Subject: small camera drone for flues and ducts

We inspect chimneys, boilers and ceiling voids. Today we put up scaffolding to look at one crack. We want a small piloted camera drone that hovers, with guarded rotors, and that one person can carry to the job. We expect to take 300 a year.

Many of our access doors are 300 mm square, and the craft travels in a case pocket of 210 x 210 x 65 mm. Flying mass should stay under 210 g, so that a fall does little harm. We need eight minutes of hover on one pack, and full lift of at least twice the weight, because flues have draughts. The pilot stands at the bottom of stacks up to 150 m tall and needs a live picture all the way.

It will touch walls, and a flat wall must never reach a blade. Landings are clumsy: a foot must take a sideways knock of 18 N without breaking. The air holds soot, which conducts, and damp, and may be at 40 °C. It is dark in there, so the craft brings its own light. We want 1920 x 1080 video over at least 110 degrees, recorded on a microSD card. Card and battery must change by hand, without tools. Our chargers are for two-cell lithium packs, 7.4 V nominal, with XT30 plugs.

The maker is a small electronics assembler with two benches. There is money for two small dedicated tools at most, and everything is put together by hand. Aim for a works cost of 700 dollars with one battery. Crews will break feet and rotor blades, so those must be quick to replace.

Please tell us plainly where the design falls short or still needs a test.

The designer's answer:

**What the brief fixes**

Height is the tightest size: 65 mm must hold pack, boards, rotors and guard. The structural case is the 18 N knock at a foot, not flight, where each rotor pulls about 1 N. I size the drives for 194 g, or 1.90 N. The cost aim and two tools rule out a moulded body.

**Design decisions**

1. **Four fixed-pitch rotors, each on its own motor.** A coaxial pair 180 mm across would sweep 25,400 mm² against 17,700 mm² for four 75 mm propellers, and would hover on less power. But it needs tilting or cyclic linkages, exposed to soot. Four rotors steer by speed alone. Their axes stand 89 mm apart across and 87 mm along, which leaves over 12 mm between neighbouring tips.

2. **A box girder of flat sheet.** One 2 mm plate has a second moment of 0.67 mm⁴ per mm of width. Two 1 mm plates with their middles 16 mm apart have 2 x 1 x 8² = 128, provided something carries the shear. Twelve 15 mm posts and two upright side plates do that. The flight controller, video unit and camera sit inside the girder; the speed controller and the pack hang below.

3. **Glass-epoxy, not carbon.** Carbon sheet is stiffer, but it conducts: it would screen the antennas and could carry no tracks. With FR4 the lower plate is also a circuit board, taking motor, lamp and antenna lines without a loom. One board shop routes all the sheet pieces with no dedicated tool, which serves the cost aim.

4. **Rails as the guard.** Four printed duct rings of 80 mm bore, 15 mm high and 1.2 mm thick would weigh about 18 g. Two C-shaped rails, 5 mm wide and 1.6 mm thick, weigh about 8 g. They run 40 to 45 mm from the rotor axes; the tips turn at 37.4 mm. A flat wall at the side stops 7.6 mm from the blades. The upper plate is cut away to a radius of 39.5 mm, so the tips clear it by 2.1 mm.

5. **Drives.** Hover takes 4.0 mN m at 18,000 rpm, and full lift 8.2 mN m at 26,000 rpm (estimates).
   - Lift rises with speed squared: (26,000 / 18,000)² = 2.1 times the weight.
   - A 5,200 rpm/V winding gives 1.84 mN m/A. With 0.25 A of losses that is 2.4 A in hover and 4.7 A at full speed, inside the 6 A bridges.
   - Full speed needs 26,000 / 5,200 = 5.0 V of back-EMF, and the winding's resistance takes nearly 2 V more at 4.7 A. A fresh pack reaches that; a low one may not.
   - There is no reducer. Two 2 x 5 x 2.5 mm bearings carry the shaft; a clip passes the 1 N thrust into the lower one.
   - At the arm, 6 x 1 N x 28 mm / (6 x 1²) = 28 MPa, even if the inner arm works alone.

6. **Closed motors, cooled through the foot.** Soot rules out vent holes. The bell's rim overlaps a lip with a 0.2 mm gap. Each motor loses about 3 W in hover. Bell and leads shed an estimated 0.03 W/K and the plate's copper 0.04, so the winding runs 3 / 0.07 = 43 K warm. That is 83 °C in 40 °C air, with 155 °C wire. Full current is for bursts of about five seconds.

7. **Legs that pass the knock into posts.** A foot knock gives 18 x 35.5 = 639 N mm at the lower plate, too much for a glued edge on 1 mm sheet. Each 2 mm FR4 leg has an 18 mm tenon, bonded in a milled aluminium mount that is screwed under two posts.
   - Leg: about 7 mm of strut is left 31 mm up, so 6 x 18 x 30 / (7 x 2²) = 116 MPa, with perhaps double at the window corners. A 1 mm leg would see four times that and break.
   - Mortise: 6 x 610 / (18 x 3.2²) = 20 MPa of bearing.
   - A broken leg leaves with its mount by two screws.

8. **Pack.** Two 1,000 mAh pouches in series hold 7.4 Wh. At 49.5 W, using nine tenths, they last 8.1 minutes. The pack slides in from behind, between the rear legs, onto a shoe under the frame. A sprung tongue latches it. The rails carry its weight, not the XT30 connector.

9. **Boards and camera.** The bay is 24 mm wide inside, so its two boards are 22 and 23 mm wide with holes at 15 x 22 mm. The flight controller floats in silicone grommets to shield its inertial sensor. It also carries a pressure sensor, gel-filled against soot and damp and left free of varnish. The speed controller plugs in under the lower plate. A 130 degree lens looks out in front, 8.7 mm behind the rails' ends. Two front corner panels carry lamps; two rear ones carry etched antennas. The memory card stands 4 mm out of the right side plate, between the rotors.

**Making**

- Lower plate, corner panels and controllers: circuit-board line, with varnish against soot and damp. The lower plate has 2 oz copper on both faces.
- Upper plate, side plates, rails, legs and the plate under the pack: FR4 without copper, under coloured solder mask, routed. Tab slots are 0.2 mm wider than the sheet, except four in the upper plate, which are 1.1 mm wider still so that the side plates can slide in.
- Leg mounts: 6061, milled and anodised.
- Motor bases (6061), rotor caps (7075), steel rings, stainless shafts and 6061 spacers: turned.
- Propellers: PA6, moulded. They are the wearing piece and come in two hands, so they take both tools.
- Camera housing, battery holder, case, lid and ear ties: PA12, printed from powder. This suits hooks and hollows at 300 a year.
- Bought: posts, screws, bearings, wound stators, magnets, cells, connectors, camera, lens, video unit, receiver and pressure sensor.

**Cables**

Three leads leave each motor in a flat sleeve and are soldered at the arm's root. A ten-way harness joins the two controllers. The camera lead lies under the spine, held by two tapes. The antennas use short coaxial leads, then lines in the lower plate.

**Assembly and service**

1. Solder nuts, headers, sockets and corner panels to the lower plate.
2. Bond the legs in their mounts; fit them with the posts.
3. Build and balance the motors, screw them down on heat-conducting film and solder their leads.
4. Join battery holder and speed controller on the bench; plug them on from below.
5. Fit flight controller, video unit and camera, and plug in every lead while the deck is open.
6. Slide the side plates onto the upper plate, tie them and lower this cage as one.
7. Add the rails and remaining screws. On a bench supply, check rotor directions and the disarming stop before fitting propellers. A lost link must not stop the rotors, as in a stack that would drop the craft on the pilot. Instead the flight controller brings it down under power at 0.8 m/s, a rate held by the pressure sensor, and stops the rotors only after landing. From 150 m that takes 150 / 0.8 = 188 s, which the pack must still hold when the pilot turns back. Before release, a tethered flight has to show all this.
8. Slide in the pack.

A propeller comes off by two screws from above.

**Check against the brief**

- Case pocket and 300 mm door: met, 191 x 179 x 56.1 mm over the screw heads against 210 x 210 x 65.
- Under 210 g: to be tested. The budget is 170 g, but the pieces add up to about 187 g, or 194 g with copper and cables.
- Eight minutes: to be tested; 8.07 estimated, with very little in hand. That is why the plate under the cells is only 1 mm thick and weighs 3.6 g: one of 1.6 mm would weigh 5.8 g and, with its longer legs, leave 8.07 x (194 / 196.3)^1.5 = 7.9. Air at 40 °C has 293 / 313 = 0.94 of its density at 20 °C, so the rotors need about 3% more power. If the estimate is for 20 °C, hot air means a miss, and weight must come off.
- Twice the weight in lift: to be tested; 2.1 estimated on a fresh pack, perhaps less on a low one. Hot air would likewise leave 2.1 x 0.94 = 1.97, too little: the governed speed must then rise, and the winding's rpm per volt with it, until a low pack gives 2 as well.
- Flat wall never reaches a blade: to be tested. It holds with the rail at rest, but the rail's side run has no post between the outer two and will flex. Bent in by 40 - 37.4 = 2.6 mm, it comes over the tips with less than 1 mm of height between them; bent in by 45 - 37.4 = 7.6 mm, it lets the wall touch them. So the push for each has to be worked out, and the rail widened outward if a bump can reach it. The discs are open above and below.
- 18 N at a foot: to be tested. I expect the leg to break near 34 N. The glue may craze at the mortise's ends, though the closed mortise still holds. Side plate, lower plate and the battery holder's rear wall have less margin than I like, so a first sample must be knocked and whatever cracks made thicker.
- Soot, damp and 40 °C: to be tested, above all in the running motors and at the plugs' contacts, which varnish can't cover.
- Video format and angle: met, 1920 x 1080 and 130 degrees against 110. Own light: fitted; its reach is to be tested.
- Live picture over 150 m: to be tested in a real stack.
- Card and pack by hand, XT30 and 7.4 V: met; the card stands 4 mm proud and a finger lifts the latch.
- Quick replacement of feet and blades: met, two screws each.
- Two dedicated tools: met, with the two propeller moulds; the bonding jigs can be routed or printed.
- 700 dollars: not costed. Routed sheet, printed nylon and bought posts serve it, but quotes and bench hours at 300 a year have to be added up before release.

One more open point: the pack clears the floor by only 1.5 mm, which keeps the craft low but calls for a flat landing place. A stone or bolt could dent the lithium cells and start a fire. The case's printed floor alone, 1 mm of PA12, would give by the 1 mm of foam above it under about 10 N, and so take 0.005 J; a landing at 0.8 m/s brings 0.194 x 0.8² / 2 = 0.062 J. So a 1 mm FR4 plate is bonded under the case, and the legs are longer by its thickness. The plate is 22 / 1.7 = 13 times as stiff as that floor, so the two together take about 140 N, or 0.07 J (estimates). That leaves little margin, and a faster fall goes beyond it. That hazard stays open: the pocket leaves 65 - 56.1 = 8.9 mm for longer legs and thicker foam, and the buyer has yet to be asked whether crews can always land on a flat floor. Before release, a drop onto a bolt head must prove the plate. Its weight comes off a hover time with little in hand.

design.py (build123d, millimetres) builds the pieces and their assembly, and ends with product, the parts list, where each made piece names the folder of its shop programs. Its other words: bodies: what moves as one, the first standing still; joins: how the copies of a body hold; joints: a tree, each at 0 in the pose drawn; cables: drawn only; order: each copy with the way it comes from, and how far; show: about six seconds of the product at work; limbs: a latch, tab or flap that bends as part of its piece; yearly: how many are made in a year; spec: the ratings, loads, sizes and flows of such a product; drives: what moves each axis; tools: tool points with their payload; balances: it walks, flies, swims or balances. Part 1 of 2:

FILE: design.py
"""Palm-sized inspection quadcopter in an open plate frame. The nose points to -y, the craft's left to +x."""

import math

from build123d import *


ON_END = (Align.CENTER, Align.CENTER, Align.MIN)
CORNERS = [(1, -1), (-1, -1), (-1, 1), (1, 1)]  # front left, front right, rear right, rear left

# Rotors
MOTOR_X, MOTOR_Y = 44.5, 43.5
ROTORS = ["front left", "front right", "rear right", "rear left"]
BLADE_ANGLES = [40, 140, 220, 320]
ARM_ANGLE = 51
OPENING_R = 39.5  # both plates are cut away so far round each motor

# Frame: glass-epoxy under coloured solder mask. The lower plate's copper spreads the motors' heat and leads to motors, lamps and antennas
LAMINATE = "FR4"
THIN, THICK = 1, 1.6
LOWER_Z = 36.5
DECK_Z = LOWER_Z + THIN
POST_H, POST_AF, POST_THREAD = 15, 4, 6
UPPER_Z = DECK_Z + POST_H
RAIL_Z = UPPER_Z + THIN
TOP_Z = RAIL_Z + THICK
CENTRE_POST, INNER_POST, OUTER_POST_ANGLE = (15.1, 78.5), (37.5, 90.7), 57
BAY = 12  # from the middle to the inside of a side plate
M2, M2_PITCH, M2_CORE, M2_CLEAR = 2, 0.4, 1.6, 2.2
SLOT_PLAY = 0.2
RELIEF_R = 0.6  # the cutter's corner, at each tab's root
NOSE_Y, BAR_Y, BAR_W = 94, 90.7, 2.7
VENT_D, VENT_STEP, VENT_TIPS = 1.5, 2, (-25, -21, -17, -13, 5, 13)
PAD_R = 7.8
TIE_X, TIE_W, TIE_R = 30, 3.3, 82
WAIST_X, WAIST_R = 18.3, 21.5
EYE, EYE_D = (68.5, 73), 3
RAIL_INNER, RAIL_OUTER, RAIL_END_R = 40, 45, 4.8

# Side plates: tabs as (middle, length) along y
SIDE_END, SIDE_FOOT_Z, SIDE_NOTCH = 80, 24.7, 24
NOTCH_R = 1.2  # a wide relief, as a knock on a leg strains this corner most
SPINE_TAB, DECK_TAB, END_TAB = (9.8, 9), (10, 7), (74.6, 3)
# A side plate comes up into the upper plate standing so far out, then slides in over the spine's tabs.
# For this those end flush, and each crown tab has a wide slot that stops short of the post
SIDE_SHIFT, CROWN_TAB, CROWN_H = 1.1, (74.3, 4.2), 1.7
EAR_SCREW, EAR_CLEAR, EAR_CORE = (16.2, 50.8), 1.6, 1.1
EAR_BOSS, EAR_BOSS_L, EAR_WEB = 3.4, 4.5, 1.6  # two ties join the side plates' ears
SIDE_PORT, SIDE_PORT_D = (71.7, 45.3), 9.6
HOLDER_SCREWS = [(28, 34.2), (28, 27.2)]

# Legs and corner panels
LEG_TAB_PITCH, LEG_TAB_W, LEG_TAB_H = 11.8, 2.4, 2.8
LEG_T, LEG_TENON_L, LEG_ROOT_R = 2, 18, 1
MOUNT_L, MOUNT_W, MOUNT_H = 21.5, 4.8, 3.5  # a mount under the lower plate takes each leg's tenon and leads a knock into two posts
MORTISE_L, MORTISE_W, MORTISE_LEAD_IN = 19.7, LEG_T + SLOT_PLAY, 0.3
MOUNT_LUG_T, MOUNT_HOLE = 1.5, 2.4  # its lugs lie under the posts' screws; ISO 273 medium holes
PANEL_AT, PANEL_ANGLE = (45, 88.7), -26
PANEL_W, PANEL_TAB_W, PANEL_TAB_H = 10.5, 5.5, 2
PANEL_PAD_X, PANEL_PAD = 1.3, (1.9, 1.5)  # two solder fillets join each panel's inner face to the deck

# Motor, from the underside of its base
FILM = 0.2  # heat-conducting resin
MOTOR_Z = DECK_Z + FILM
MOTOR_D, MOTOR_H, FLANGE_H = 14, 11.8, 2
FOOT_PCD, FOOT_RELIEF = 9, 4.8  # motor foot: four M2 on a 9 mm circle
RING_BORE, RING_Z, RING_H = 12.6, 2.3, 8.3
RING_MOUTH_D, RING_MOUTH_H = 13, 1.2  # the ring is thick behind the magnets and opens below them, round the lip
LIP_D, LIP_Z = 12.6, 3  # labyrinth inside the bell's rim
COLUMN_D, COLUMN_Z, COLLAR_D, COLUMN_BORE = 6, 8.7, 6.6, 4.4
BEARING_BORE, BEARING_D, BEARING_H, RACE_D, SHIELD_D, BALL_D, BALL_PCD = 2, 5, 2.5, 2.9, 3.1, 0.8, 3.3  # bearing MR52
SEAT_PLAY = 0.02  # of every seat that is bonded with retaining compound
STATOR_D, STATOR_Z, STATOR_H, TEETH, TOOTH_W, YOKE_R, SHOE_R = 10.8, 4, 4.5, 9, 1, 3.5, 5
COIL_W, COIL_OVER = 2.2, 0.7
POLES, MAGNET_W, MAGNET_T, MAGNET_H = 12, 2.45, 0.7, 5
MAGNET_Z = STATOR_Z + (STATOR_H - MAGNET_H) / 2
COMB_BORE, COMB_SLOT, COMB_H = 11.3, 2.5, 1  # the cap's skirt spaces the magnets and stops their ends
COMB_Z = MAGNET_Z + MAGNET_H - COMB_H
CAP_Z, CAP_EDGE = 9.5, 0.9
SHAFT_D, SHAFT_Z, SHAFT_L = BEARING_BORE - 0.01, -1.4, 16  # a slip fit in both bearings
SHOULDER_D, WAVE_H = 3, 0.15  # the wave washer as fitted, between the upper bearing and the shaft's shoulder
SHOULDER_Z = COLUMN_Z + WAVE_H
PILOT_D, PILOT_L = 1.5, 2.9  # T-mount propeller seat: 1.5 pilot and two M2 at 5
SHIM_T, CLIP_T, CLIP_D, GROOVE_D, GROOVE_W = 0.2, 0.4, 4, 1.5, 0.5  # DIN 6799 size 1.5
CLIP_Z = -SHIM_T - CLIP_T
WELL_AT, WELL_D, CHANNEL_AT, CHANNEL_W, CHANNEL_H = 4.6, 1.8, 4.9, 3.4, 1.3  # way out for the leads
LEAD_IN = 0.15
SLEEVE_W, SLEEVE_H, SLEEVE_WALL, SLEEVE_FROM, SLEEVE_TO = 5.4, 1.7, 0.25, 7.2, 26.5
LAND_FROM, LAND_TO, LAND_W, LAND_PITCH, LAND_ASIDE = 27.5, 32.5, 1.3, 1.7, 0.6  # three solder lands at the arm's root

# Propeller: rows of (radius, trailing edge, leading edge, height, blade angle, thickness)
HUB_D, HUB_H, HUB_WALL, RECESS_H, PROP_SCREW_PITCH = 11.4, 4.9, 1.1, 1.1, 5
BLADES, BLADE_EDGE, BLADE_BEVEL, BLADE_LAND = 3, 0.7, 0.25, 0.2  # the edges are as thin as the melt fills
BLADE = [(4.3, -2.9, 2.9, 2.4, 30, 1.4), (9.8, -3.9, 3.7, 2.5, 28, 1.3), (15.3, -4.5, 4.3, 2.6, 24, 1.2), (20.8, -4.7, 4.5, 2.6, 20, 1.1),
         (26.3, -4.4, 4.2, 2.6, 16, 1), (31.8, -3.7, 3.5, 2.6, 13, 0.9), (37.3, -2.3, 2.3, 2.6, 10, 0.8)]

# Board stack
BOARD_T = 1
STACK_X, STACK_Y = 7.5, 11
ESC_W, ESC_L, FC_W, FC_L, VIDEO_W, VIDEO_L, BOARD_R = 34, 38, 23, 38, 22, 36, 2
NUT_D, NUT_H, NUT_PILOT, NUT_PILOT_H, NUT_HOLE = 4.35, 2, 2.8, 1.4, 3  # M2 solder nut
GROMMET_D, GROMMET_H, GROMMET_HOLE, GROMMET_BORE = 4.6, 4.4, 3, 2
GYRO_GROMMET_D, GYRO_GROMMET_H, GYRO_GROMMET_HOLE = 5.4, 4, 4  # 4.4 high when free
SPACER_D, SPACER_H, SPACER_NECK = 5, 3, 3  # its neck stands on the nut, and so sets the grommet's squeeze
GYRO_GROMMET_Z = DECK_Z + NUT_H
FC_Z, VIDEO_Z = GYRO_GROMMET_Z + (GYRO_GROMMET_H - BOARD_T) / 2, GYRO_GROMMET_Z + GYRO_GROMMET_H + SPACER_H
PHASE_X, PHASE_PITCH, PHASE_PIN, HEADER_H, RECEPTACLE_H = 15.5, 2.54, 0.76, 2, 2.5  # 0.1 inch turned-pin strips
PHASE_YS = [(k - 2.5) * PHASE_PITCH for k in range(6)]
ESC_Z = LOWER_Z - HEADER_H - RECEPTACLE_H - BOARD_T
GROMMET_Z = ESC_Z - (GROMMET_H - BOARD_T) / 2
PLUG_L, PLUG_H, PLUG_PITCH, PLUG_Y = 5.5, 2.9, 1, 17  # JST SH, socket and plug mated
HARNESS = ["FEED", "FEED", "GND", "CURRENT", "RUN", "THROTTLE4", "THROTTLE1", "THROTTLE2", "THROTTLE3", "GND"]
FRONT_PLUG_X, LAMP_PLUG = 4.2, (-2, -35)
COAX_X, COAX_Y, COAX_D, COAX_H = 2.7, 30.5, 2.4, 2.4  # U.FL, socket and plug mated
RECEIVER_W, RECEIVER_H, RECEIVER_Y, RECEIVER_PLUG_Y = 9, 2.2, 7, 1.5
BARO_W, BARO_H, BARO_AT = 3.3, 2.9, (7, -2)  # the pressure sensor holds the rate of descent when the link is lost
CARD_W, CARD_L, CARD_T, CARD_PROUD, CARD_SLOT = 11, 15, 0.8, 4, (12.5, 1.8)  # microSD; it stands out of the right side plate, between the rotors
CARD_NOTCH, CARD_NOTCH_AT = (1.4, 0.7), 0.5  # the holder's lock spring drops into it
CARD_X, CARD_Z = CARD_L / 2 - BAY - THIN - CARD_PROUD, VIDEO_Z - 0.7
SUPPLY_X, SUPPLY_Y = 2.5, -1
HATCH_Y, HATCH_W, HATCH_L = 23.2, 12, 5  # cable ways through the lower plate
CAMERA_HATCH = (2, -61)
TAPE_T, TAPE_L, TAPE_FOOT, TAPE_YS = 0.15, 5, 1.6, (-43, -53)  # cloth tape holds the camera's lead flat, away from the blades

# Lamps
LED_Z = 9
SINK_W, SINK_H, SINK_BASE, SINK_FINS, SINK_FIN, SINK_AT = 9, 4, 0.8, 6, 0.6, (0.6, 10.2)

# Camera
LENS_Z, LENS_D, LENS_Y, LENS_L, LENS_THREAD = 44, 14.5, -80, 6.5, 8
CAMERA_W, CAMERA_Y, CAMERA_L, CAMERA_SCREW_Y = 19, -79, 10, -73
SENSOR_W, CAMERA_PEG, PEG_D = 13, (8.2, -72), 1.8  # two pegs locate the housing on the deck

# Battery
WALL, PRINT_PLAY, BOSS_D = 1.2, 0.3, 4.6
CASE_Z, CASE_H, CASE_WALL, RIM_H = 2.5, 17.5, 1, 2.5
CASE_FLOOR, CASE_NECK, CASE_RIM = (32, 60), (33, 63), (34, 64.5)
PACK_PLATE_T = THIN  # a plate under the case shields the cells from stones
CASE_SLOT_W, CASE_SLOT_H, SIDE_SLOTS, SIDE_SLOT_PITCH, END_SLOTS, END_SLOT_PITCH = 1.5, 12, 11, 5.4, 5, 5.7
LID_Z = CASE_Z + CASE_H
CELL_W, CELL_L, CELL_T, CELL_PAD, CELL_Y = 29, 52, 7, 1, -0.3
CELL_Z = CASE_Z + CASE_WALL + CELL_PAD
LINER_Z = CELL_Z + 2 * CELL_T  # 1.5 is left under the lid, so the pouches may swell by a tenth
PACK_BOARD_W, PACK_BOARD_H, PACK_BOARD_Y = 26, 12, 28  # the board stands behind the cells, under the plug
PACK_BOARD_Z = CELL_Z + 0.5
WRAP_T, WRAP_FROM, WRAP_TO, PACK_LEAD_D = 0.2, 22.5, 29.05, 1.6
SHOE_Z, SHOE_W, HOLDER_L = LID_Z + WALL + PRINT_PLAY, 30, 62  # the pack slides on the holder's shoe
HOOK_L, HOOK_X, RAMP_L, MOUTH, SHOE_POINT = 60, 13.2, 3, 0.7, 0.3  # flared hooks and a pointed shoe take in a pack that is 1.3 high or low
PAD_Y = 27  # the pack hangs on pads at both ends, which lift it to the socket's height; below and beside them the rails keep their play
TONGUE_W, TONGUE_T, TONGUE_ROOT, TONGUE_TIP, TONGUE_LIFT = 10, 2, -12, -36, 1.7
BARB_Y, BARB_H, BARB_L, BARB_PLAY, POCKET_FLOOR = -29.2, 1.2, 3.6, 0.5, 0.8
XT_W, XT_H, XT_KEY, XT_NOSE, XT_PLUG_L, XT_SOCKET_L, XT_CUP_D, XT_CUP_L = 10.2, 5.2, 1.3, (8.8, 6, 3.9), 4, 11, 2.6, 2  # XT30U
XT_FACE_Y, XT_Z, HOOD_W = 17, SHOE_Z + XT_H / 2, 12.5
HOOD_Z = SHOE_Z + XT_H + WALL


def polar(origin, distance, angle):
    return origin[0] + distance * math.cos(math.radians(angle)), origin[1] + distance * math.sin(math.radians(angle))


def four(point):
    return [(sx * point[0], sy * point[1]) for sx, sy in CORNERS]


def quartered(point, angle):
    """A place and heading in the rear left quarter, repeated at all four corners."""
    return [Location((sx * point[0], sy * point[1], 0), (0, 0, sy * (angle if sx > 0 else 180 - angle))) for sx, sy in CORNERS]


def nearest(sketch, x, y):
    return sketch.vertices().sort_by_distance((x, y, 0))[0]


def outline(*corners):
    """A face through (x, y) corners; a third figure rounds that corner."""
    if sum(a[0] * b[1] - b[0] * a[1] for a, b in zip(corners, corners[1:] + corners[:1])) < 0:
        corners = corners[::-1]
    with BuildSketch() as face:
        Polygon(*[c[:2] for c in corners], align=None)
        for x, y, radius in (c for c in corners if len(c) > 2):
            fillet(nearest(face, x, y), radius)
    return face.sketch


def tab_slot(length, thickness):
    """The routed slot for a tab of that section."""
    with BuildSketch() as slot:
        RectangleRounded(length + 1, thickness + SLOT_PLAY, 0.55)
    return slot.sketch


def on_arm(along, aside):
    """A point on the rear left inner arm, from its motor's axis."""
    return polar(polar(MOTOR, -along, ARM_ANGLE), aside, ARM_ANGLE + 90)


def root_reliefs(middle, length, level):
    return [(middle + side * (length / 2 + RELIEF_R), level) for side in (-1, 1)]


MOTOR = (MOTOR_X, MOTOR_Y)
OUTER_POST = polar(MOTOR, (RAIL_INNER + RAIL_OUTER) / 2, OUTER_POST_ANGLE)
POSTS = [*four(CENTRE_POST), *four(INNER_POST), *four(OUTER_POST)]
STACK = four((STACK_X, STACK_Y))
ARMS = quartered(MOTOR, ARM_ANGLE + 180)  # on each motor's axis, with x along its inner arm
LEG_SPAN = math.dist(CENTRE_POST, INNER_POST)  # each leg stands midway between these posts, in line with them
LEG_ANGLE = math.degrees(math.atan2(INNER_POST[1] - CENTRE_POST[1], INNER_POST[0] - CENTRE_POST[0]))
LEG_AT = polar(CENTRE_POST, (LEG_SPAN - LEG_TAB_PITCH) / 2, LEG_ANGLE)
LEGS = quartered(LEG_AT, LEG_ANGLE)
MOUNT_HOLES = [(side * LEG_SPAN / 2, 0) for side in (-1, 1)]
PANELS = quartered(PANEL_AT, PANEL_ANGLE)
EAR_SCREWS = [(way * EAR_SCREW[0], EAR_SCREW[1]) for way in (-1, 1)]
PEGS = [(side * CAMERA_PEG[0], CAMERA_PEG[1]) for side in (1, -1)]
FOOT_HOLES = [polar((0, 0), FOOT_PCD / 2, 45 + 90 * k) for k in range(4)]
PROP_HOLES = [(-PROP_SCREW_PITCH / 2, 0), (PROP_SCREW_PITCH / 2, 0)]
VENTS = [(k * VENT_STEP, tip + abs(k) * VENT_STEP) for tip in VENT_TIPS for k in range(-3, 4)]


# ---------------------------------------------------------------- frame

def upper_quarter():
    with BuildSketch() as truss_window:
        add(outline((17, 77), (30.3, 91.2, 1), (32, 90.3, 1), (36, 83.5)))
        with Locations(MOTOR):
            Circle(OPENING_R + 4, mode=Mode.SUBTRACT)
        fillet([nearest(truss_window, 19, 79), nearest(truss_window, 35, 86)], RELIEF_R)
    with BuildSketch() as quarter:
        add(outline((0, 0), (BAY, 0), (BAY, 30), MOTOR, (71.6, 80.2, 2), (41, NOSE_Y, 8), (28, NOSE_Y, 2), (24, BAR_Y, 2), (0, BAR_Y)))
        with Locations(MOTOR):
            Circle(OPENING_R, mode=Mode.SUBTRACT)
        fillet(nearest(quarter, 67.7, 75.5), 1)
        add(truss_window.sketch, mode=Mode.SUBTRACT)
        with Locations((BAY, SPINE_TAB[0])):
            Rectangle(2 * THIN, SPINE_TAB[1])
        with Locations([(BAY, y) for y, _ in root_reliefs(*SPINE_TAB, 0)]):
            Circle(RELIEF_R, mode=Mode.SUBTRACT)
    return quarter.sketch


def upper_end_windows():
    with BuildSketch() as fork:
        with Locations((0, 42.2)):
            Circle(30)
        with Locations((0, 63)):
            Rectangle(24, 30, mode=Mode.INTERSECT)
        with Locations(MOTOR, (-MOTOR_X, MOTOR_Y)):
            Circle(OPENING_R + 5.3, mode=Mode.SUBTRACT)
        fillet([nearest(fork, 0, 48), nearest(fork, 9, 71), nearest(fork, -9, 71)], RELIEF_R)
    with BuildSketch() as windows:
        add(fork.sketch)
        add(outline((-21.5, BAR_Y - BAR_W, RELIEF_R), (-15.5, 82.3, 3), (0, 80.9, 100), (15.5, 82.3, 3), (21.5, BAR_Y - BAR_W, RELIEF_R)))
    return windows.sketch


def make_upper_plate():
    quarter, windows = upper_quarter(), upper_end_windows()
    crown_slot, panel_slot = tab_slot(CROWN_TAB[1], THIN + SIDE_SHIFT), tab_slot(PANEL_TAB_W, THIN)
    with BuildPart() as plate:
        with BuildSketch() as plan:
            add(quarter)
            mirror(about=Plane.YZ)
            add(windows, mode=Mode.SUBTRACT)
            mirror(about=Plane.XZ)
            with Locations(four((BAY + (THIN + SIDE_SHIFT) / 2, CROWN_TAB[0]))):
                add(crown_slot, rotation=90, mode=Mode.SUBTRACT)
            with Locations(PANELS):
                add(panel_slot, mode=Mode.SUBTRACT)
            with Locations(POSTS):
                Circle(M2_CLEAR / 2, mode=Mode.SUBTRACT)
            with Locations(VENTS):
                Circle(VENT_D / 2, mode=Mode.SUBTRACT)
        extrude(amount=THIN)
    return plate.part


def lower_quarter(beam_end):
    """Spine, tie, arm, motor pad and end beam of one corner; beam_end leads the beam's outer edge to the middle."""
    arm = [on_arm(22, 3), on_arm(0, 3), on_arm(0, -3), on_arm(22, -3)]
    with BuildSketch() as opening:
        with Locations(MOTOR):
            Circle(OPENING_R)
        add(outline((0, 31), (16.5, 21, 3), (24, 24, 8), arm[0], arm[1], (42.8, 44.7), (60.5, 69, 15), (62.5, 74, 8), (60, 90), (0, 90)), mode=Mode.INTERSECT)
        with Locations(MOTOR):
            Circle(PAD_R, mode=Mode.SUBTRACT)
        fillet([nearest(opening, 37.7, 39.8), nearest(opening, 47.3, 50.8), nearest(opening, 61.7, 79)], 4)
    with BuildSketch() as web:
        add(outline((0, 0), (40, 0), polar(MOTOR, -7, ARM_ANGLE), (0, 30)))
        with Locations((TIE_X + TIE_R, 0)):
            Circle(TIE_R, mode=Mode.SUBTRACT)
    with BuildSketch() as quarter:
        add(outline((0, 0), arm[3], arm[2], (46.2, 42.3), (64.3, 67.2, 8), (71.5, 71.3, 3), (73.2, 75.3, 3), (69.4, 81.5, 3), (42, NOSE_Y, 8), (28.5, NOSE_Y, 1), *beam_end))
        add(web.sketch)
        with Locations(MOTOR):
            Circle(PAD_R)
        fillet([nearest(quarter, 42.3, 36), nearest(quarter, 50.5, 48.4)], 5)
        fillet(nearest(quarter, 35, 27.5), 20)
        add(opening.sketch, mode=Mode.SUBTRACT)
    return quarter.sketch


def tie_window():
    with BuildSketch() as window:
        with Locations((WAIST_X + WAIST_R, 0)):
            Circle(WAIST_R)
        with Locations((TIE_X + TIE_R, 0)):
            Circle(TIE_R + TIE_W, mode=Mode.SUBTRACT)
        fillet([nearest(window, 29, 18), nearest(window, 29, -18)], RELIEF_R)
    return window.sketch


def make_lower_plate():
    rear = lower_quarter([(24.5, BAR_Y, 2), (0, BAR_Y)])
    front = lower_quarter([(18, 84.8, 6), (10.5, 82, 1), (9, -CAMERA_Y + 0.4, 1), (0, -CAMERA_Y + 0.4)])
    window, rear_window = tie_window(), outline((4, 82, 1), (15.5, 82.5, 3), (21, BAR_Y - BAR_W, RELIEF_R), (4, BAR_Y - BAR_W, 1))
    deck_slot, end_slot = tab_slot(DECK_TAB[1], THIN), tab_slot(END_TAB[1], THIN)
    panel_slot, leg_slot = tab_slot(PANEL_TAB_W, THIN), tab_slot(LEG_TAB_W, LEG_T)
    with BuildPart() as plate:
        with BuildSketch() as plan:
            add(front)
            mirror(about=Plane.XZ, mode=Mode.REPLACE)
            add(rear)
            add([window, rear_window], mode=Mode.SUBTRACT)
            mirror(about=Plane.YZ)
            for tab, slot in ((DECK_TAB, deck_slot), (END_TAB, end_slot)):
                with Locations(four((BAY + THIN / 2, tab[0]))):
                    add(slot, rotation=90, mode=Mode.SUBTRACT)
            with Locations(PANELS):
                add(panel_slot, mode=Mode.SUBTRACT)
            with Locations([leg * Pos(along, 0) for leg in LEGS for along in (0, LEG_TAB_PITCH)]):
                add(leg_slot, mode=Mode.SUBTRACT)
            with Locations(*POSTS, *[arm * Pos(hole) for arm in ARMS for hole in FOOT_HOLES]):
                Circle(M2_CLEAR / 2, mode=Mode.SUBTRACT)
            with Locations(STACK):
                Circle(NUT_HOLE / 2, mode=Mode.SUBTRACT)
            with Locations(PEGS):
                Circle((PEG_D + SLOT_PLAY) / 2, mode=Mode.SUBTRACT)
            with Locations(ARMS):
                Circle(FOOT_RELIEF / 2, mode=Mode.SUBTRACT)
            with Locations(four(EYE)):
                Circle(EYE_D / 2, mode=Mode.SUBTRACT)
            with Locations((0, HATCH_Y), (0, -HATCH_Y)):
                RectangleRounded(HATCH_W, HATCH_L, 1, mode=Mode.SUBTRACT)
            with Locations(CAMERA_HATCH):
                SlotOverall(7.5, 3.2, rotation=90, mode=Mode.SUBTRACT)
        extrude(amount=THIN)
    return plate.part


def side_half():
    """The rear half of a side plate; x runs along the craft and y is the height. Its top chord dips under the blades."""
    with BuildSketch() as half:
        add(outline((0, DECK_Z), (SIDE_NOTCH, DECK_Z), (SIDE_NOTCH, SIDE_FOOT_Z, 1), (32.5, SIDE_FOOT_Z, 3), (43, 32, 25), (60, DECK_Z, 25), (SIDE_END, DECK_Z),
                    (SIDE_END, UPPER_Z), (67, UPPER_Z, 0.5), (66.5, 48.5, 1.5), (43, 43.8, 100), (19.3, 48, 1.5), (18, TOP_Z, 3), (0, TOP_Z)))
        add(outline((22.5, 40.5, 1.5), (24, 44.3, 2), (39.5, 42.5, 3), (44.5, 36.8, 2), (34, 30.8, 2), (30.5, 37.3, 4)), mode=Mode.SUBTRACT)
        add(outline((43, 42.6, RELIEF_R), (63.8, 45, 1), (64.3, 40.3, 1), (55, 39.5, 20), (47.3, 37.3, 1)), mode=Mode.SUBTRACT)
        with Locations((CROWN_TAB[0], UPPER_Z)):
            RectangleRounded(CROWN_TAB[1], 2 * CROWN_H, 0.5)
        for middle, length in (DECK_TAB, END_TAB):
            with Locations((middle, DECK_Z)):
                RectangleRounded(length, 2 * THIN, 0.3)
        with Locations(*root_reliefs(*CROWN_TAB, UPPER_Z), *root_reliefs(*DECK_TAB, DECK_Z), *root_reliefs(*END_TAB, DECK_Z)):
            Circle(RELIEF_R, mode=Mode.SUBTRACT)
        with Locations((SIDE_NOTCH, DECK_Z - NOTCH_R)):
            Circle(NOTCH_R, mode=Mode.SUBTRACT)
        with Locations((SPINE_TAB[0], UPPER_Z + THIN / 2)):
            add(tab_slot(SPINE_TAB[1], THIN), mode=Mode.SUBTRACT)
        with Locations(HOLDER_SCREWS):
            Circle(M2_CLEAR / 2, mode=Mode.SUBTRACT)
        with Locations(EAR_SCREW):
            Circle(EAR_CLEAR / 2, mode=Mode.SUBTRACT)
    return half.sketch


def make_side_plate():
    half = side_half()
    with BuildPart() as plate:
        with BuildSketch():
            add(half)
            mirror(about=Plane.YZ)
            with Locations(SIDE_PORT):
                Circle(SIDE_PORT_D / 2, mode=Mode.SUBTRACT)
            with Locations((CAMERA_SCREW_Y, LENS_Z)):
                Circle(M2_CLEAR / 2, mode=Mode.SUBTRACT)
        extrude(amount=THIN)
    return plate.part


def make_card_side_plate():
    """The right side plate, with the slot for the memory card"""
    blank = make_side_plate()
    with BuildPart() as plate:
        add(blank)
        with BuildSketch():
            with Locations((0, CARD_Z)):
                SlotOverall(*CARD_SLOT)
        extrude(amount=THIN, mode=Mode.SUBTRACT)
    return plate.part


def make_ear_tie():
    """Lies under the upper plate and holds both side plates on its tabs. Origin: on the axis of its screws."""
    with BuildPart() as tie:
        with Locations((0, 0, (EAR_BOSS - WALL) / 2)):
            Box(2 * BAY, EAR_WEB, WALL)
        with Locations([(side * (BAY - EAR_BOSS_L / 2), 0) for side in (1, -1)]):
            Box(EAR_BOSS_L, EAR_BOSS, EAR_BOSS)
            Cylinder(EAR_CORE / 2, EAR_BOSS_L, rotation=(0, 90, 0), mode=Mode.SUBTRACT)
    return tie.part


def make_guard_rail():
    """Concentric with the rotors at each corner, and widening to a round end on the inner posts."""
    reach = math.dist(MOTOR, INNER_POST)
    heading = math.degrees(math.atan2(INNER_POST[1] - MOTOR_Y, INNER_POST[0] - MOTOR_X))
    outside = heading - math.degrees(math.acos((RAIL_OUTER - RAIL_END_R) / reach))
    inside = heading - math.degrees(math.acos((RAIL_INNER + RAIL_END_R) / reach))
    panel_slot = tab_slot(PANEL_TAB_W, THIN)
    with BuildPart() as rail:
        with BuildSketch():
            with BuildLine():
                Polyline(polar(MOTOR, RAIL_INNER, 0), (MOTOR_X + RAIL_INNER, 0), (MOTOR_X + RAIL_OUTER, 0), polar(MOTOR, RAIL_OUTER, 0))
                CenterArc(MOTOR, RAIL_OUTER, 0, outside)
                Line(polar(MOTOR, RAIL_OUTER, outside), polar(INNER_POST, RAIL_END_R, outside))
                CenterArc(INNER_POST, RAIL_END_R, outside, inside + 180 - outside)
                Line(polar(INNER_POST, RAIL_END_R, inside + 180), polar(MOTOR, RAIL_INNER, inside))
                CenterArc(MOTOR, RAIL_INNER, 0, inside)
            make_face()
            with Locations(INNER_POST, OUTER_POST):
                Circle(M2_CLEAR / 2, mode=Mode.SUBTRACT)
            with Locations(PANEL_AT):
                add(panel_slot, rotation=PANEL_ANGLE, mode=Mode.SUBTRACT)
            mirror(about=Plane.XZ)
        extrude(amount=THICK, dir=(0, 0, 1))
    return rail.part


def make_leg():
    """x runs outward from the inner tab and y is the height. Its top is a tenon for the mount; the tabs only locate it in the lower plate."""
    inner, outer, mouth = (LEG_TAB_PITCH - LEG_TENON_L) / 2, (LEG_TAB_PITCH + LEG_TENON_L) / 2, LOWER_Z - MOUNT_H
    with BuildPart() as leg:
        with BuildSketch():
            add(outline((inner, LOWER_Z, 0.3), (inner, 31.8, 5), (4.8, 0, 1), (14.3, 0, 1), (15.8, 31, 2), (outer, mouth - 0.2, 2), (outer, LOWER_Z, 0.3)))
            add(outline((0.3, 32, LEG_ROOT_R), (13.3, 32, LEG_ROOT_R), (13.2, 19, RELIEF_R)), mode=Mode.SUBTRACT)
            add(outline((-0.6, 30.3, RELIEF_R), (12.2, 17.5, RELIEF_R), (5.9, 4.8, RELIEF_R)), mode=Mode.SUBTRACT)
            add(outline((12.8, 14.8, RELIEF_R), (12.4, 3.6, RELIEF_R), (7.2, 3.6, RELIEF_R)), mode=Mode.SUBTRACT)
            tab = outline((-LEG_TAB_W / 2, 0), (-LEG_TAB_W / 2, THIN + 0.5), (-0.7, LEG_TAB_H, 0.5), (0.7, LEG_TAB_H, 0.5), (LEG_TAB_W / 2, THIN + 0.5), (LEG_TAB_W / 2, 0))
            with Locations((0, LOWER_Z), (LEG_TAB_PITCH, LOWER_Z)):
                add(tab)
            with Locations(*root_reliefs(0, LEG_TAB_W, LOWER_Z), *root_reliefs(LEG_TAB_PITCH, LEG_TAB_W, LOWER_Z)):
                Circle(RELIEF_R, mode=Mode.SUBTRACT)
        extrude(amount=LEG_T)
    return leg.part


def make_leg_mount():
    """A closed mortise with a lug at each end. A broken leg comes off with it, by two screws. z = 0 lies against the lower plate"""
    with BuildPart() as mount:
        with BuildSketch():
            SlotCenterToCenter(LEG_SPAN, MOUNT_W)
        extrude(amount=MOUNT_LUG_T)
        Box(MOUNT_L, MOUNT_W, MOUNT_H, align=ON_END)
        with BuildSketch():
            SlotOverall(MORTISE_L, MORTISE_W)
        extrude(amount=MOUNT_H, mode=Mode.SUBTRACT)
        chamfer(mount.faces().sort_by(Axis.Z)[-1].inner_wires()[0].edges(), MORTISE_LEAD_IN)
        with Locations(MOUNT_HOLES):
            Hole(MOUNT_HOLE / 2)
    return mount.part


def panel_face():
    """Stands between the plates; its upper tab runs on into the rail."""
    with BuildSketch() as face:
        with Locations((0, POST_H / 2)):
            Rectangle(PANEL_W, POST_H)
        with Locations((0, (POST_H + PANEL_TAB_H - THIN) / 2)):
            RectangleRounded(PANEL_TAB_W, POST_H + PANEL_TAB_H + THIN, 0.5)
        with Locations(*root_reliefs(0, PANEL_TAB_W, 0), *root_reliefs(0, PANEL_TAB_W, POST_H)):
            Circle(RELIEF_R, mode=Mode.SUBTRACT)
    return face.sketch


def make_antenna_panel():
    face = panel_face()
    with BuildPart() as panel:
        extrude(face, amount=THIN)
    return panel.part


def make_lamp_board():
    face = panel_face()
    with BuildPart() as board:
        extrude(face, amount=BOARD_T)
    return board.part


def make_post():
    with BuildPart() as post:
        with BuildSketch():
            RegularPolygon(POST_AF / 2, 6, major_radius=False, rotation=30)
        extrude(amount=POST_H)
        with Locations((0, 0, 0), (0, 0, POST_H - POST_THREAD)):
            Cylinder(M2 / 2, POST_THREAD, align=ON_END, mode=Mode.SUBTRACT)
    return post.part


# ---------------------------------------------------------------- motors

def turned(*points):
    """A half section (radius, height), to revolve about z."""
    return Plane.XZ * outline(*points)


def make_motor_base():
    """Flange, labyrinth lip and the column that carries stator and bearings."""
    seat, bore, column, lead = (BEARING_D + SEAT_PLAY) / 2, COLUMN_BORE / 2, COLUMN_D / 2, LEAD_IN
    section = turned((seat + lead, 0), (MOTOR_D / 2 - lead, 0), (MOTOR_D / 2, lead), (MOTOR_D / 2, FLANGE_H), (LIP_D / 2, FLANGE_H), (LIP_D / 2, LIP_Z),
                     (COLLAR_D / 2, LIP_Z), (COLLAR_D / 2, STATOR_Z), (column, STATOR_Z), (column, COLUMN_Z - lead), (column - lead, COLUMN_Z),
                     (seat + lead, COLUMN_Z), (seat, COLUMN_Z - lead), (seat, COLUMN_Z - BEARING_H), (bore, COLUMN_Z - BEARING_H), (bore, BEARING_H), (seat, BEARING_H), (seat, lead))
    with BuildPart() as base:
        revolve(section, Axis.Z)
        with Locations(FOOT_HOLES):
            Cylinder(M2 / 2, LIP_Z, align=ON_END, mode=Mode.SUBTRACT)
        with Locations((WELL_AT, 0)):
            Cylinder(WELL_D / 2, LIP_Z, align=ON_END, mode=Mode.SUBTRACT)
        with BuildSketch():
            with Locations((CHANNEL_AT + MOTOR_D / 4, 0)):
                SlotCenterToCenter(MOTOR_D / 2, CHANNEL_W)
        extrude(amount=CHANNEL_H, mode=Mode.SUBTRACT)
    return base.part


def make_rotor_cap():
    """Closed against dust. It sits on the shaft's shoulder; its spigot carries the ring, and the slots of its skirt take the magnets' ends."""
    bore, spigot, rim, ring_top = (SHAFT_D + SEAT_PLAY) / 2, (RING_BORE - SEAT_PLAY) / 2, MOTOR_D / 2, RING_Z + RING_H
    section = turned((bore, CAP_Z + LEAD_IN), (bore + LEAD_IN, CAP_Z), (COMB_BORE / 2, CAP_Z), (COMB_BORE / 2, COMB_Z), (spigot - 0.3, COMB_Z), (spigot, COMB_Z + 0.3),
                     (spigot, ring_top), (rim, ring_top), (rim, MOTOR_H - CAP_EDGE), (rim - CAP_EDGE, MOTOR_H), (bore, MOTOR_H))
    with BuildPart() as cap:
        revolve(section, Axis.Z)
        with BuildSketch(Plane.XY.offset(COMB_Z)):
            with PolarLocations(spigot, POLES):
                Rectangle(2 * COMB_SLOT, COMB_SLOT)
        extrude(amount=COMB_H, mode=Mode.SUBTRACT)
        with Locations(PROP_HOLES):
            Cylinder(M2 / 2, MOTOR_H, align=ON_END, mode=Mode.SUBTRACT)
    return cap.part


def make_rotor_ring():
    with BuildPart() as ring:
        Cylinder(MOTOR_D / 2, RING_H, align=ON_END)
        Hole(RING_BORE / 2)
        Cylinder(RING_MOUTH_D / 2, RING_MOUTH_H, align=ON_END, mode=Mode.SUBTRACT)
    return ring.part


def make_shaft():
    """Journal, shoulder, seat and pilot. The length from the shoulder to the clip's groove sets the wave washer's squeeze."""
    with BuildPart() as shaft:
        Cylinder(SHAFT_D / 2, SHAFT_L - PILOT_L, align=ON_END)
        Cylinder(PILOT_D / 2, SHAFT_L, align=ON_END)
        with Locations((0, 0, SHOULDER_Z - SHAFT_Z)):
            Cylinder(SHOULDER_D / 2, CAP_Z - SHOULDER_Z, align=ON_END)
        ends = shaft.edges().filter_by(GeomType.CIRCLE).sort_by(Axis.Z)
        chamfer([ends[0], ends[-1]], LEAD_IN)
        with BuildSketch(Plane.XY.offset(CLIP_Z - SHAFT_Z)):
            Circle(SHAFT_D)
            Circle(GROOVE_D / 2, mode=Mode.SUBTRACT)
        extrude(amount=GROOVE_W, mode=Mode.SUBTRACT)
    return shaft.part


def make_stator_core():
    with BuildPart() as core:
        with BuildSketch(Plane.XY.offset(STATOR_Z)):
            Circle(STATOR_D / 2)
            Circle(SHOE_R, mode=Mode.SUBTRACT)
            with PolarLocations(SHOE_R, TEETH, 180 / TEETH):
                Rectangle(2, 0.9, mode=Mode.SUBTRACT)
            with PolarLocations((YOKE_R + SHOE_R) / 2, TEETH):
                Rectangle(SHOE_R - YOKE_R + 0.4, TOOTH_W)
            Circle(YOKE_R)
            Circle((COLUMN_D + SEAT_PLAY) / 2, mode=Mode.SUBTRACT)
        extrude(amount=STATOR_H)
    return core.part


def make_winding():
    """Nine coils, their connecting ring, and the potted tails that come down through the base."""
    coil_in, coil_out, foot = YOKE_R + 0.05, SHOE_R - 0.15, STATOR_Z - COIL_OVER
    with BuildPart() as winding:
        with BuildSketch(*[Plane.YZ.rotated((0, 0, k * 360 / TEETH)).offset(coil_in) for k in range(TEETH)]):
            with Locations((0, STATOR_Z + STATOR_H / 2)):
                RectangleRounded(COIL_W, STATOR_H + 2 * COIL_OVER, COIL_OVER)
                Rectangle(TOOTH_W, STATOR_H, mode=Mode.SUBTRACT)
        extrude(amount=coil_out - coil_in)
        with BuildSketch(Plane.XY.offset(foot)):
            Circle(coil_out - 0.2)
            Circle(coil_in + 0.2, mode=Mode.SUBTRACT)
        extrude(amount=0.5)
        with Locations((WELL_AT, 0, 0.1)):
            Cylinder(WELL_D / 2 - 0.05, foot + 0.1, align=ON_END)
    return winding.part


def make_magnet():
    with BuildPart() as magnet:
        with BuildSketch():
            Circle(RING_BORE / 2 - 0.01)
            Circle(RING_BORE / 2 - MAGNET_T, mode=Mode.SUBTRACT)
            Rectangle(RING_BORE, MAGNET_W, align=(Align.MIN, Align.CENTER), mode=Mode.INTERSECT)
        extrude(amount=MAGNET_H)
    return magnet.part


def bush(outside, bore, height):
    with BuildPart() as ring:
        Cylinder(outside / 2, height, align=ON_END)
        Hole(bore / 2)
    return ring.part


def make_bearing_outer():
    """With the ring of its balls, and its two shields, which stand back from the faces."""
    with BuildPart() as ring:
        Cylinder(BEARING_D / 2, BEARING_H, align=ON_END)
        chamfer(ring.edges().filter_by(GeomType.CIRCLE), 0.1)
        with Locations((0, 0, 0), (0, 0, BEARING_H)):
            Cylinder(COLUMN_BORE / 2 - 0.1, 0.3, mode=Mode.SUBTRACT)
        Hole(RACE_D / 2 + 0.03)
        with Locations((0, 0, BEARING_H / 2)):
            Torus(BALL_PCD / 2, BALL_D / 2)
    return ring.part


def make_bearing_inner():
    with BuildPart() as ring:
        Cylinder(RACE_D / 2, BEARING_H, align=ON_END)
        Hole(BEARING_BORE / 2)
        with Locations((0, 0, BEARING_H / 2)):
            Torus(BALL_PCD / 2, BALL_D / 2 + 0.02, mode=Mode.SUBTRACT)
    return ring.part


def make_shim():
    """Its thickness is chosen for each motor, so that the bell can be pushed down by 0.05 to 0.1"""
    return bush(SHIELD_D, BEARING_BORE + 0.05, SHIM_T)


def make_wave_washer():
    """The room that its two waves fill"""
    return bush(SHIELD_D, BEARING_BORE + 0.1, WAVE_H)


def make_clip():
    with BuildPart() as clip:
        with BuildSketch():
            Circle(CLIP_D / 2)
            Circle(GROOVE_D / 2, mode=Mode.SUBTRACT)
            add(outline((0, -0.64), (0.6, -0.64), (2, -1.1), (2, 1.1), (0.6, 0.64), (0, 0.64)), mode=Mode.SUBTRACT)
        extrude(amount=CLIP_T)
    return clip.part


def make_resin_layer():
    with BuildPart() as layer:
        Cylinder(MOTOR_D / 2, FILM, align=ON_END)
        Hole(FOOT_RELIEF / 2)
        with Locations(FOOT_HOLES):
            Hole(M2_CLEAR / 2)
    return layer.part


def make_lead_sleeve():
    with BuildPart() as sleeve:
        with BuildSketch(Plane.YZ.offset(SLEEVE_FROM)):
            with Locations((0, SLEEVE_H / 2)):
                RectangleRounded(SLEEVE_W, SLEEVE_H, 0.6)
                RectangleRounded(SLEEVE_W - 2 * SLEEVE_WALL, SLEEVE_H - 2 * SLEEVE_WALL, 0.35, mode=Mode.SUBTRACT)
        extrude(amount=SLEEVE_TO - SLEEVE_FROM)
    return sleeve.part


def chord_point(row, y, hand, lift=0.0):
    """A point on or over the chord of a blade's section; hand is 1 for anticlockwise and -1 for clockwise."""
    radius, _, _, height, angle, _ = row
    return Vector(radius, hand * y, height + y * math.tan(math.radians(angle)) + lift)


def blade_section(row, hand):
    """A cambered section whose two edges are bevelled to a narrow land."""
    _, trailing, leading, _, _, thickness = row
    start, span = trailing + BLADE_BEVEL, leading - trailing - 2 * BLADE_BEVEL
    camber = [(0, 0), (0.25, 0.6), (0.5, 0.95), (0.75, 0.9), (1, 0)]
    back, face = ([chord_point(row, start + u * span, hand, side * (BLADE_EDGE / 2 + share * rise * (thickness - BLADE_EDGE))) for u, rise in camber]
                  for side, share in ((1, 0.9), (-1, 0.1)))
    nose, tail = ([chord_point(row, y, hand, side * BLADE_LAND / 2) for side in (1, -1)] for y in (leading, trailing))
    bevels = [Edge.make_line(a, b) for run in ([back[-1], *nose, face[-1]], [face[0], *tail[::-1], back[0]]) for a, b in zip(run, run[1:])]
    return Face(Wire([Edge.make_spline(back), *bevels[:3], Edge.make_spline(face[::-1]), *bevels[3:]]))


def hub_pockets(depth):
    """Two pockets, either side of the web that carries the screws."""
    rim, web, lean = HUB_D / 2 - HUB_WALL, M2_CLEAR / 2 + 0.7, 0.1
    bosses = Plane.YZ * outline((-web, 0), (web, 0), (web + lean, depth), (-web - lean, depth))
    with BuildPart() as pockets:
        Cone(rim, rim - lean, depth, align=ON_END)
        extrude(bosses, amount=HUB_D, both=True, mode=Mode.SUBTRACT)
        fillet([edge for edge in pockets.edges() if 0.1 < edge.center().Z < depth - 0.1], 0.5)
    return pockets.part


def hub_cores():
    """The deeper pockets under the hub"""
    return hub_pockets(HUB_H - RECESS_H - HUB_WALL)


def propeller(hand):
    """The pilot's hole is blind: the gate lies over it, on the axis and between the screws' heads."""
    cores, recesses = hub_cores(), hub_pockets(RECESS_H)
    with BuildPart() as blade:
        loft([blade_section(row, hand) for row in BLADE])
    with BuildPart() as prop:
        Cone(HUB_D / 2, HUB_D / 2 - 0.05, HUB_H, align=ON_END)
        with PolarLocations(0, BLADES):
            add(blade.part)
        with Locations((0, 0, HUB_H)):
            add(recesses, rotation=(180, 0, 0), mode=Mode.SUBTRACT)
        add(cores, mode=Mode.SUBTRACT)
        Cylinder(PILOT_D / 2 + 0.01, HUB_H - HUB_WALL, align=ON_END, mode=Mode.SUBTRACT)
        with Locations(PROP_HOLES):
            Hole(M2_CLEAR / 2)
    return prop.part


def make_propeller_cw():
    return propeller(-1)


def make_propeller_ccw():
    return propeller(1)


# ---------------------------------------------------------------- electronics and camera

def stack_board(width, length, hole):
    with BuildPart() as board:
        with BuildSketch():
            RectangleRounded(width, length, BOARD_R)
            with Locations(STACK):
                Circle(hole / 2, mode=Mode.SUBTRACT)
        extrude(amount=BOARD_T)
    return board.part


def make_speed_controller():
    return stack_board(ESC_W, ESC_L, GROMMET_HOLE)


def make_flight_controller():
    return stack_board(FC_W, FC_L, GYRO_GROMMET_HOLE)


def make_video_unit():
    """On top a screening can, two sockets at the front and the antenna's plug at the rear; underneath the card's holder, which opens to the right."""
    board = stack_board(VIDEO_W, VIDEO_L, M2_CLEAR)
    with BuildPart() as unit:
        add(board)
        with Locations((0, 0, BOARD_T)):
            Box(19, 14, 2.6, align=ON_END)
            with Locations((FRONT_PLUG_X, -PLUG_Y + 1), (-FRONT_PLUG_X, -PLUG_Y + 1)):
                Box(6, 4.5, PLUG_H, align=ON_END)
            with Locations((COAX_X, PLUG_Y - 1)):
                Cylinder(COAX_D / 2, COAX_H, align=ON_END)
        with Locations((-VIDEO_W / 4, 0, CARD_Z - VIDEO_Z)):
            Box(VIDEO_W / 2, CARD_W + 1, 2 * (VIDEO_Z - CARD_Z))
        with Locations((CARD_X, 0, CARD_Z - VIDEO_Z)):
            Box(CARD_L, CARD_W + 0.1, CARD_T, mode=Mode.SUBTRACT)
            with Locations((CARD_NOTCH_AT, CARD_W / 2 + 0.1)):
                Cylinder(CARD_NOTCH[1] - 0.2, CARD_T)
    return unit.part


def make_memory_card():
    with BuildPart() as card:
        Box(CARD_L, CARD_W, CARD_T)
        fillet(card.edges().filter_by(Axis.Z), 0.8)
        with Locations((CARD_NOTCH_AT, CARD_W / 2)):
            Box(CARD_NOTCH[0], 2 * CARD_NOTCH[1], CARD_T, mode=Mode.SUBTRACT)
    return card.part


def make_receiver():
    with BuildPart() as receiver:
        Box(RECEIVER_W, RECEIVER_W, 0.8, align=ON_END)
        with Locations((0, -2)):
            Box(RECEIVER_W - 2, 4, RECEIVER_H, align=ON_END)
        with Locations((-COAX_X, RECEIVER_PLUG_Y, 0.8)):
            Cylinder(COAX_D / 2, COAX_H, align=ON_END)
    return receiver.part


def make_pressure_sensor():
    """Its gel-filled port points up and stays free of varnish."""
    with BuildPart() as sensor:
        Box(BARO_W, BARO_W, BARO_H / 2, align=ON_END)
        Cylinder(1.3, BARO_H, align=ON_END)
        with Locations((0, 0, BARO_H)):
            Cylinder(0.9, 1, mode=Mode.SUBTRACT)
    return sensor.part


def make_coaxial_connector():
    with BuildPart() as pair:
        Box(2.6, 2.6, 0.35, align=ON_END)
        Cylinder(COAX_D / 2, COAX_H, align=ON_END)
    return pair.part


def make_phase_header():
    """z points away from the lower plate."""
    with BuildPart() as header:
        Box(PHASE_PITCH, len(PHASE_YS) * PHASE_PITCH, HEADER_H, align=ON_END)
        with Locations([(0, y) for y in PHASE_YS]):
            Cylinder(PHASE_PIN / 2, HEADER_H + RECEPTACLE_H - 0.3, align=ON_END)
    return header.part


def make_phase_socket():
    with BuildPart() as socket:
        Box(PHASE_PITCH, len(PHASE_YS) * PHASE_PITCH, RECEPTACLE_H, align=ON_END)
        with Locations([(0, y, RECEPTACLE_H) for y in PHASE_YS]):
            CounterSinkHole(PHASE_PIN / 2, 0.8, RECEPTACLE_H - 0.1, 90)
    return socket.part


def connector(ways):
    """JST SH side-entry socket with its keyed plug in it; the leads leave toward +y."""
    with BuildPart() as pair:
        with Locations((0, -0.6)):
            Box((ways + 2) * PLUG_PITCH, PLUG_L - 1.2, PLUG_H, align=ON_END)
        with Locations((0, 0, 0.4)):
            Box((ways + 1) * PLUG_PITCH, PLUG_L, PLUG_H - 0.8, align=ON_END)
    return pair.part


def make_harness_connector():
    return connector(len(HARNESS))


def make_front_connector():
    return connector(4)


def make_lamp_connector():
    return connector(2)

def grommet(outside, height, hole, bore):
    with BuildPart() as rubber:
        Cylinder(outside / 2, height, align=ON_END)
        chamfer(rubber.edges().filter_by(GeomType.CIRCLE), 0.4)
        with BuildSketch(Plane.XY.offset((height - BOARD_T) / 2)):
            Circle(outside)
            Circle(hole / 2, mode=Mode.SUBTRACT)
        extrude(amount=BOARD_T, mode=Mode.SUBTRACT)
        Hole(bore / 2)
    return rubber.part


def make_grommet():
    return grommet(GROMMET_D, GROMMET_H, GROMMET_HOLE, GROMMET_BORE)


def make_gyro_grommet():
    return grommet(GYRO_GROMMET_D, GYRO_GROMMET_H, GYRO_GROMMET_HOLE, SPACER_NECK)


def make_spacer():
    """Its neck sticks in a grommet of the flight controller, and its head carries the video unit."""
    with BuildPart() as spacer:
        Cylinder(SPACER_NECK / 2, GYRO_GROMMET_H, align=ON_END)
        chamfer(spacer.edges().sort_by(Axis.Z)[0], LEAD_IN)
        with Locations((0, 0, GYRO_GROMMET_H)):
            Cylinder(SPACER_D / 2, SPACER_H, align=ON_END)
        Hole(M2_CLEAR / 2)
    return spacer.part


def make_lamp_sink():
    with BuildPart() as sink:
        Box(SINK_W, SINK_W, SINK_BASE, align=ON_END)
        with GridLocations((SINK_W - SINK_FIN) / (SINK_FINS - 1), 1, SINK_FINS, 1):
            Box(SINK_FIN, SINK_W, SINK_H, align=ON_END)
    return sink.part


def make_narrow_tape():
    """Stuck down on both sides of a lead that lies along y."""
    width, height = 2.2, 1.3
    with BuildPart() as strip:
        Box(width + 2 * TAPE_FOOT, TAPE_L, TAPE_T, align=ON_END)
        Box(width + 2 * TAPE_T, TAPE_L, height + TAPE_T, align=ON_END)
        Box(width, TAPE_L, height, align=ON_END, mode=Mode.SUBTRACT)
    return strip.part


def make_camera_housing():
    """Open behind and below, where the lower plate closes it."""
    height = POST_H - 0.4
    with BuildPart() as housing:
        with Locations((0, CAMERA_Y + CAMERA_L / 2, DECK_Z)):
            Box(CAMERA_W, CAMERA_L, height, align=ON_END)
        fillet(housing.edges().filter_by(Axis.Z).group_by(Axis.Y)[0], 1.5)
        with BuildSketch(Plane.YZ):
            with Locations((CAMERA_SCREW_Y, LENS_Z)):
                Circle(BOSS_D / 2)
        extrude(amount=BAY, both=True)
        with Locations((0, CAMERA_Y + CAMERA_L / 2 + WALL, DECK_Z)):
            Box(SENSOR_W + 2 * PRINT_PLAY, CAMERA_L, height - WALL, align=ON_END, mode=Mode.SUBTRACT)
        with BuildSketch(Plane.YZ):
            with Locations((CAMERA_SCREW_Y, LENS_Z)):
                Circle(M2_CORE / 2)
        extrude(amount=BAY, both=True, mode=Mode.SUBTRACT)
        with BuildSketch(Plane.XZ.offset(-CAMERA_Y)):
            with Locations((0, LENS_Z)):
                Circle((LENS_THREAD + PRINT_PLAY) / 2)
        extrude(amount=-WALL, mode=Mode.SUBTRACT)
        with Locations([(x, y, LOWER_Z) for x, y in PEGS]):
            Cylinder(PEG_D / 2, THIN, align=ON_END)
        chamfer(housing.edges().group_by(Axis.Z)[0], 0.3)
    return housing.part


def make_camera_module():
    """Lens holder, sensor board and socket; z points forward from the holder's face."""
    with BuildPart() as module:
        with Locations((0, 0, -3)):
            Box(11, 11, 6)
        with Locations((0, 0, -6.6)):
            Box(SENSOR_W, 12, 1.2)
        with Locations((CAMERA_HATCH[0], -3, -8.2)):
            Box(6, 3, 2)
        Hole(LENS_THREAD / 2, 5)
    return module.part


def make_lens():
    """z points forward from the back of its head."""
    r, neck = LENS_D / 2, LENS_Y - CAMERA_Y - WALL
    section = turned((0, neck - 4), (LENS_THREAD / 2, neck - 4), (LENS_THREAD / 2, 0), (r - 0.8, 0), (r - 0.8, 2.5), (r, 3), (r, LENS_L, 0.8), (r - 2.2, LENS_L), (r - 2.7, LENS_L - 0.7),
                     (r - 3.2, LENS_L - 0.7), (2, LENS_L + 0.3, 6), (0, LENS_L + 0.3))
    with BuildPart() as lens:
        revolve(section, Axis.Z)
    return lens.part


# ---------------------------------------------------------------- battery

def rail_section(y, play, above, flare=0.0, inner=HOOK_X):
    """The left edge of the shoe at y, grown by play downward and outward, by above upward, and by flare more upward and outward."""
    low, high, edge = SHOE_Z - play, SHOE_Z + WALL + above + flare, SHOE_W / 2 + play + flare
    return Plane.XZ.offset(-y) * outline((inner, low), (edge, low), (edge, high), (inner, high))


def make_battery_holder():
    """Hangs between the side plates and carries the speed controller on four pins. The pack slides on its shoe."""
    top, wall_y, end = SHOE_Z + WALL, HOLDER_L / 2 - WALL / 2, HOLDER_L / 2
    screws = [(way * y, z) for y, z in HOLDER_SCREWS for way in (-1, 1)]
    barb = Plane.YZ * outline((BARB_Y, SHOE_Z), (BARB_Y, SHOE_Z - BARB_H), (BARB_Y + 0.6, SHOE_Z - BARB_H), (BARB_Y + BARB_L, SHOE_Z))
    points = [Plane.YZ * outline((end - RAMP_L, z), (end, z), (end, z + way * SHOE_POINT)) for z, way in ((SHOE_Z, 1), (top, -1))]
    pad = [rail_section(-PAD_Y, 0, PRINT_PLAY), rail_section(RAMP_L - PAD_Y, 0, PRINT_PLAY), rail_section(2 * RAMP_L - PAD_Y, 0, 0)]
    pin_top, pin_r = GROMMET_Z + GROMMET_H, GROMMET_BORE / 2
    pin = turned((0, top), (1.8, top), (1.8, GROMMET_Z), (pin_r, GROMMET_Z), (pin_r, pin_top), (pin_r + 0.3, pin_top), (pin_r + 0.3, pin_top + 0.3), (pin_r - 0.3, pin_top + 1), (0, pin_top + 1))
    with BuildPart() as pillar:
        revolve(pin, Axis.Z)
    with BuildPart() as holder:
        with BuildSketch(Plane.XY.offset(SHOE_Z)):
            RectangleRounded(SHOE_W, HOLDER_L, 2)
            with Locations((0, -3.5)):
                RectangleRounded(16, 11, 3, mode=Mode.SUBTRACT)
        extrude(amount=WALL)
        for point in points:
            extrude(point, amount=SHOE_W, both=True, mode=Mode.SUBTRACT)
        loft(pad, ruled=True)
        mirror(about=Plane.YZ)
        with Locations((BAY - WALL / 2, 0, top - SHOE_POINT), (-BAY + WALL / 2, 0, top - SHOE_POINT)):
            Box(WALL, HOLDER_L, 5, align=ON_END)
        with Locations((0, wall_y, top - SHOE_POINT), (0, -wall_y, top - SHOE_POINT)):
            Box(2 * BAY, WALL, LOWER_Z - PRINT_PLAY - top + SHOE_POINT, align=ON_END)
        with BuildSketch(Plane.YZ):  # screw bosses
            with Locations(screws):
                RectangleRounded(BOSS_D + 0.4, 2 * M2, 1)
        extrude(amount=BAY, both=True)
        with Locations((0, HOLDER_SCREWS[0][0] - WALL, top), (0, -HOLDER_SCREWS[0][0] + WALL, top)):
            Box(HATCH_W, 6, LOWER_Z, align=ON_END, mode=Mode.SUBTRACT)
        with BuildSketch(Plane.YZ):
            with Locations(screws):
                Circle(M2_CORE / 2)
        extrude(amount=BAY, both=True, mode=Mode.SUBTRACT)
        with Locations((0, -wall_y, LOWER_Z)):  # way for the camera and lamp leads and their plugs
            Box(HATCH_W, 2 * WALL, 2 * (PLUG_H + PRINT_PLAY), mode=Mode.SUBTRACT)
        with Locations(STACK):
            add(pillar.part)
        with Locations((0, XT_FACE_Y - 4, SHOE_Z)):  # tunnel for the socket, which stops against the shoe
            Box(XT_W + PRINT_PLAY + 2 * WALL, 8, XT_H + WALL, align=ON_END)
        with Locations((0, XT_FACE_Y - XT_SOCKET_L / 2, SHOE_Z)):
            Box(XT_W + PRINT_PLAY, XT_SOCKET_L, XT_H + PRINT_PLAY / 2, align=ON_END, mode=Mode.SUBTRACT)
        with Locations((0, (XT_FACE_Y + end) / 2, SHOE_Z)):  # the plug's way to it
            Box(HOOD_W + 2 * PRINT_PLAY, end - XT_FACE_Y, HOOD_Z - SHOE_Z + PRINT_PLAY, align=ON_END, mode=Mode.SUBTRACT)
        with Locations((0, (TONGUE_ROOT + TONGUE_TIP) / 2, SHOE_Z)):  # the latch: a sprung tongue, which a finger lifts until it meets the end wall
            Box(TONGUE_W + 4 * PRINT_PLAY, TONGUE_ROOT - TONGUE_TIP, TONGUE_T + TONGUE_LIFT, align=ON_END, mode=Mode.SUBTRACT)
            Box(TONGUE_W, TONGUE_ROOT - TONGUE_TIP, TONGUE_T, align=ON_END)
        with Locations((0, TONGUE_ROOT + 1.5, SHOE_Z)):
            Box(2 * BAY, 3, TONGUE_T + 1, align=ON_END)
        extrude(barb, amount=TONGUE_W / 2 - 1, both=True)
    return holder.part


def make_battery_case():
    def level(size, z, inset=0):
        return Plane.XY.offset(z) * outline(*[(x, y, 1.5 - inset) for x, y in four((size[0] / 2 - inset, size[1] / 2 - inset))])

    neck = CASE_H - RIM_H
    outside, rim = [level(CASE_FLOOR, 0), level(CASE_NECK, neck)], level(CASE_RIM, neck)
    inside, mouth = [level(CASE_FLOOR, CASE_WALL, CASE_WALL), level(CASE_NECK, neck, CASE_WALL)], level(CASE_NECK, neck, CASE_WALL)
    with BuildPart() as case:
        loft(outside)
        extrude(rim, amount=RIM_H, dir=(0, 0, 1))
        loft(inside, mode=Mode.SUBTRACT)
        extrude(mouth, amount=RIM_H, dir=(0, 0, 1), mode=Mode.SUBTRACT)
        for plane, size, count, pitch in ((Plane.YZ, CASE_FLOOR[0], SIDE_SLOTS, SIDE_SLOT_PITCH), (Plane.XZ, CASE_FLOOR[1], END_SLOTS, END_SLOT_PITCH)):
            with BuildSketch(plane.offset(size / 2), plane.offset(-size / 2)):  # cooling slots
                with GridLocations(pitch, 1, count, 1):
                    SlotOverall(2 * CASE_SLOT_H, CASE_SLOT_W, rotation=90)
            extrude(amount=2, both=True, mode=Mode.SUBTRACT)
    return case.part


def make_pack_plate():
    """Bonded under the case's floor, out to its walls."""
    with BuildPart() as plate:
        with BuildSketch():
            RectangleRounded(*CASE_FLOOR, 1.5)
        extrude(amount=PACK_PLATE_T)
    return plate.part
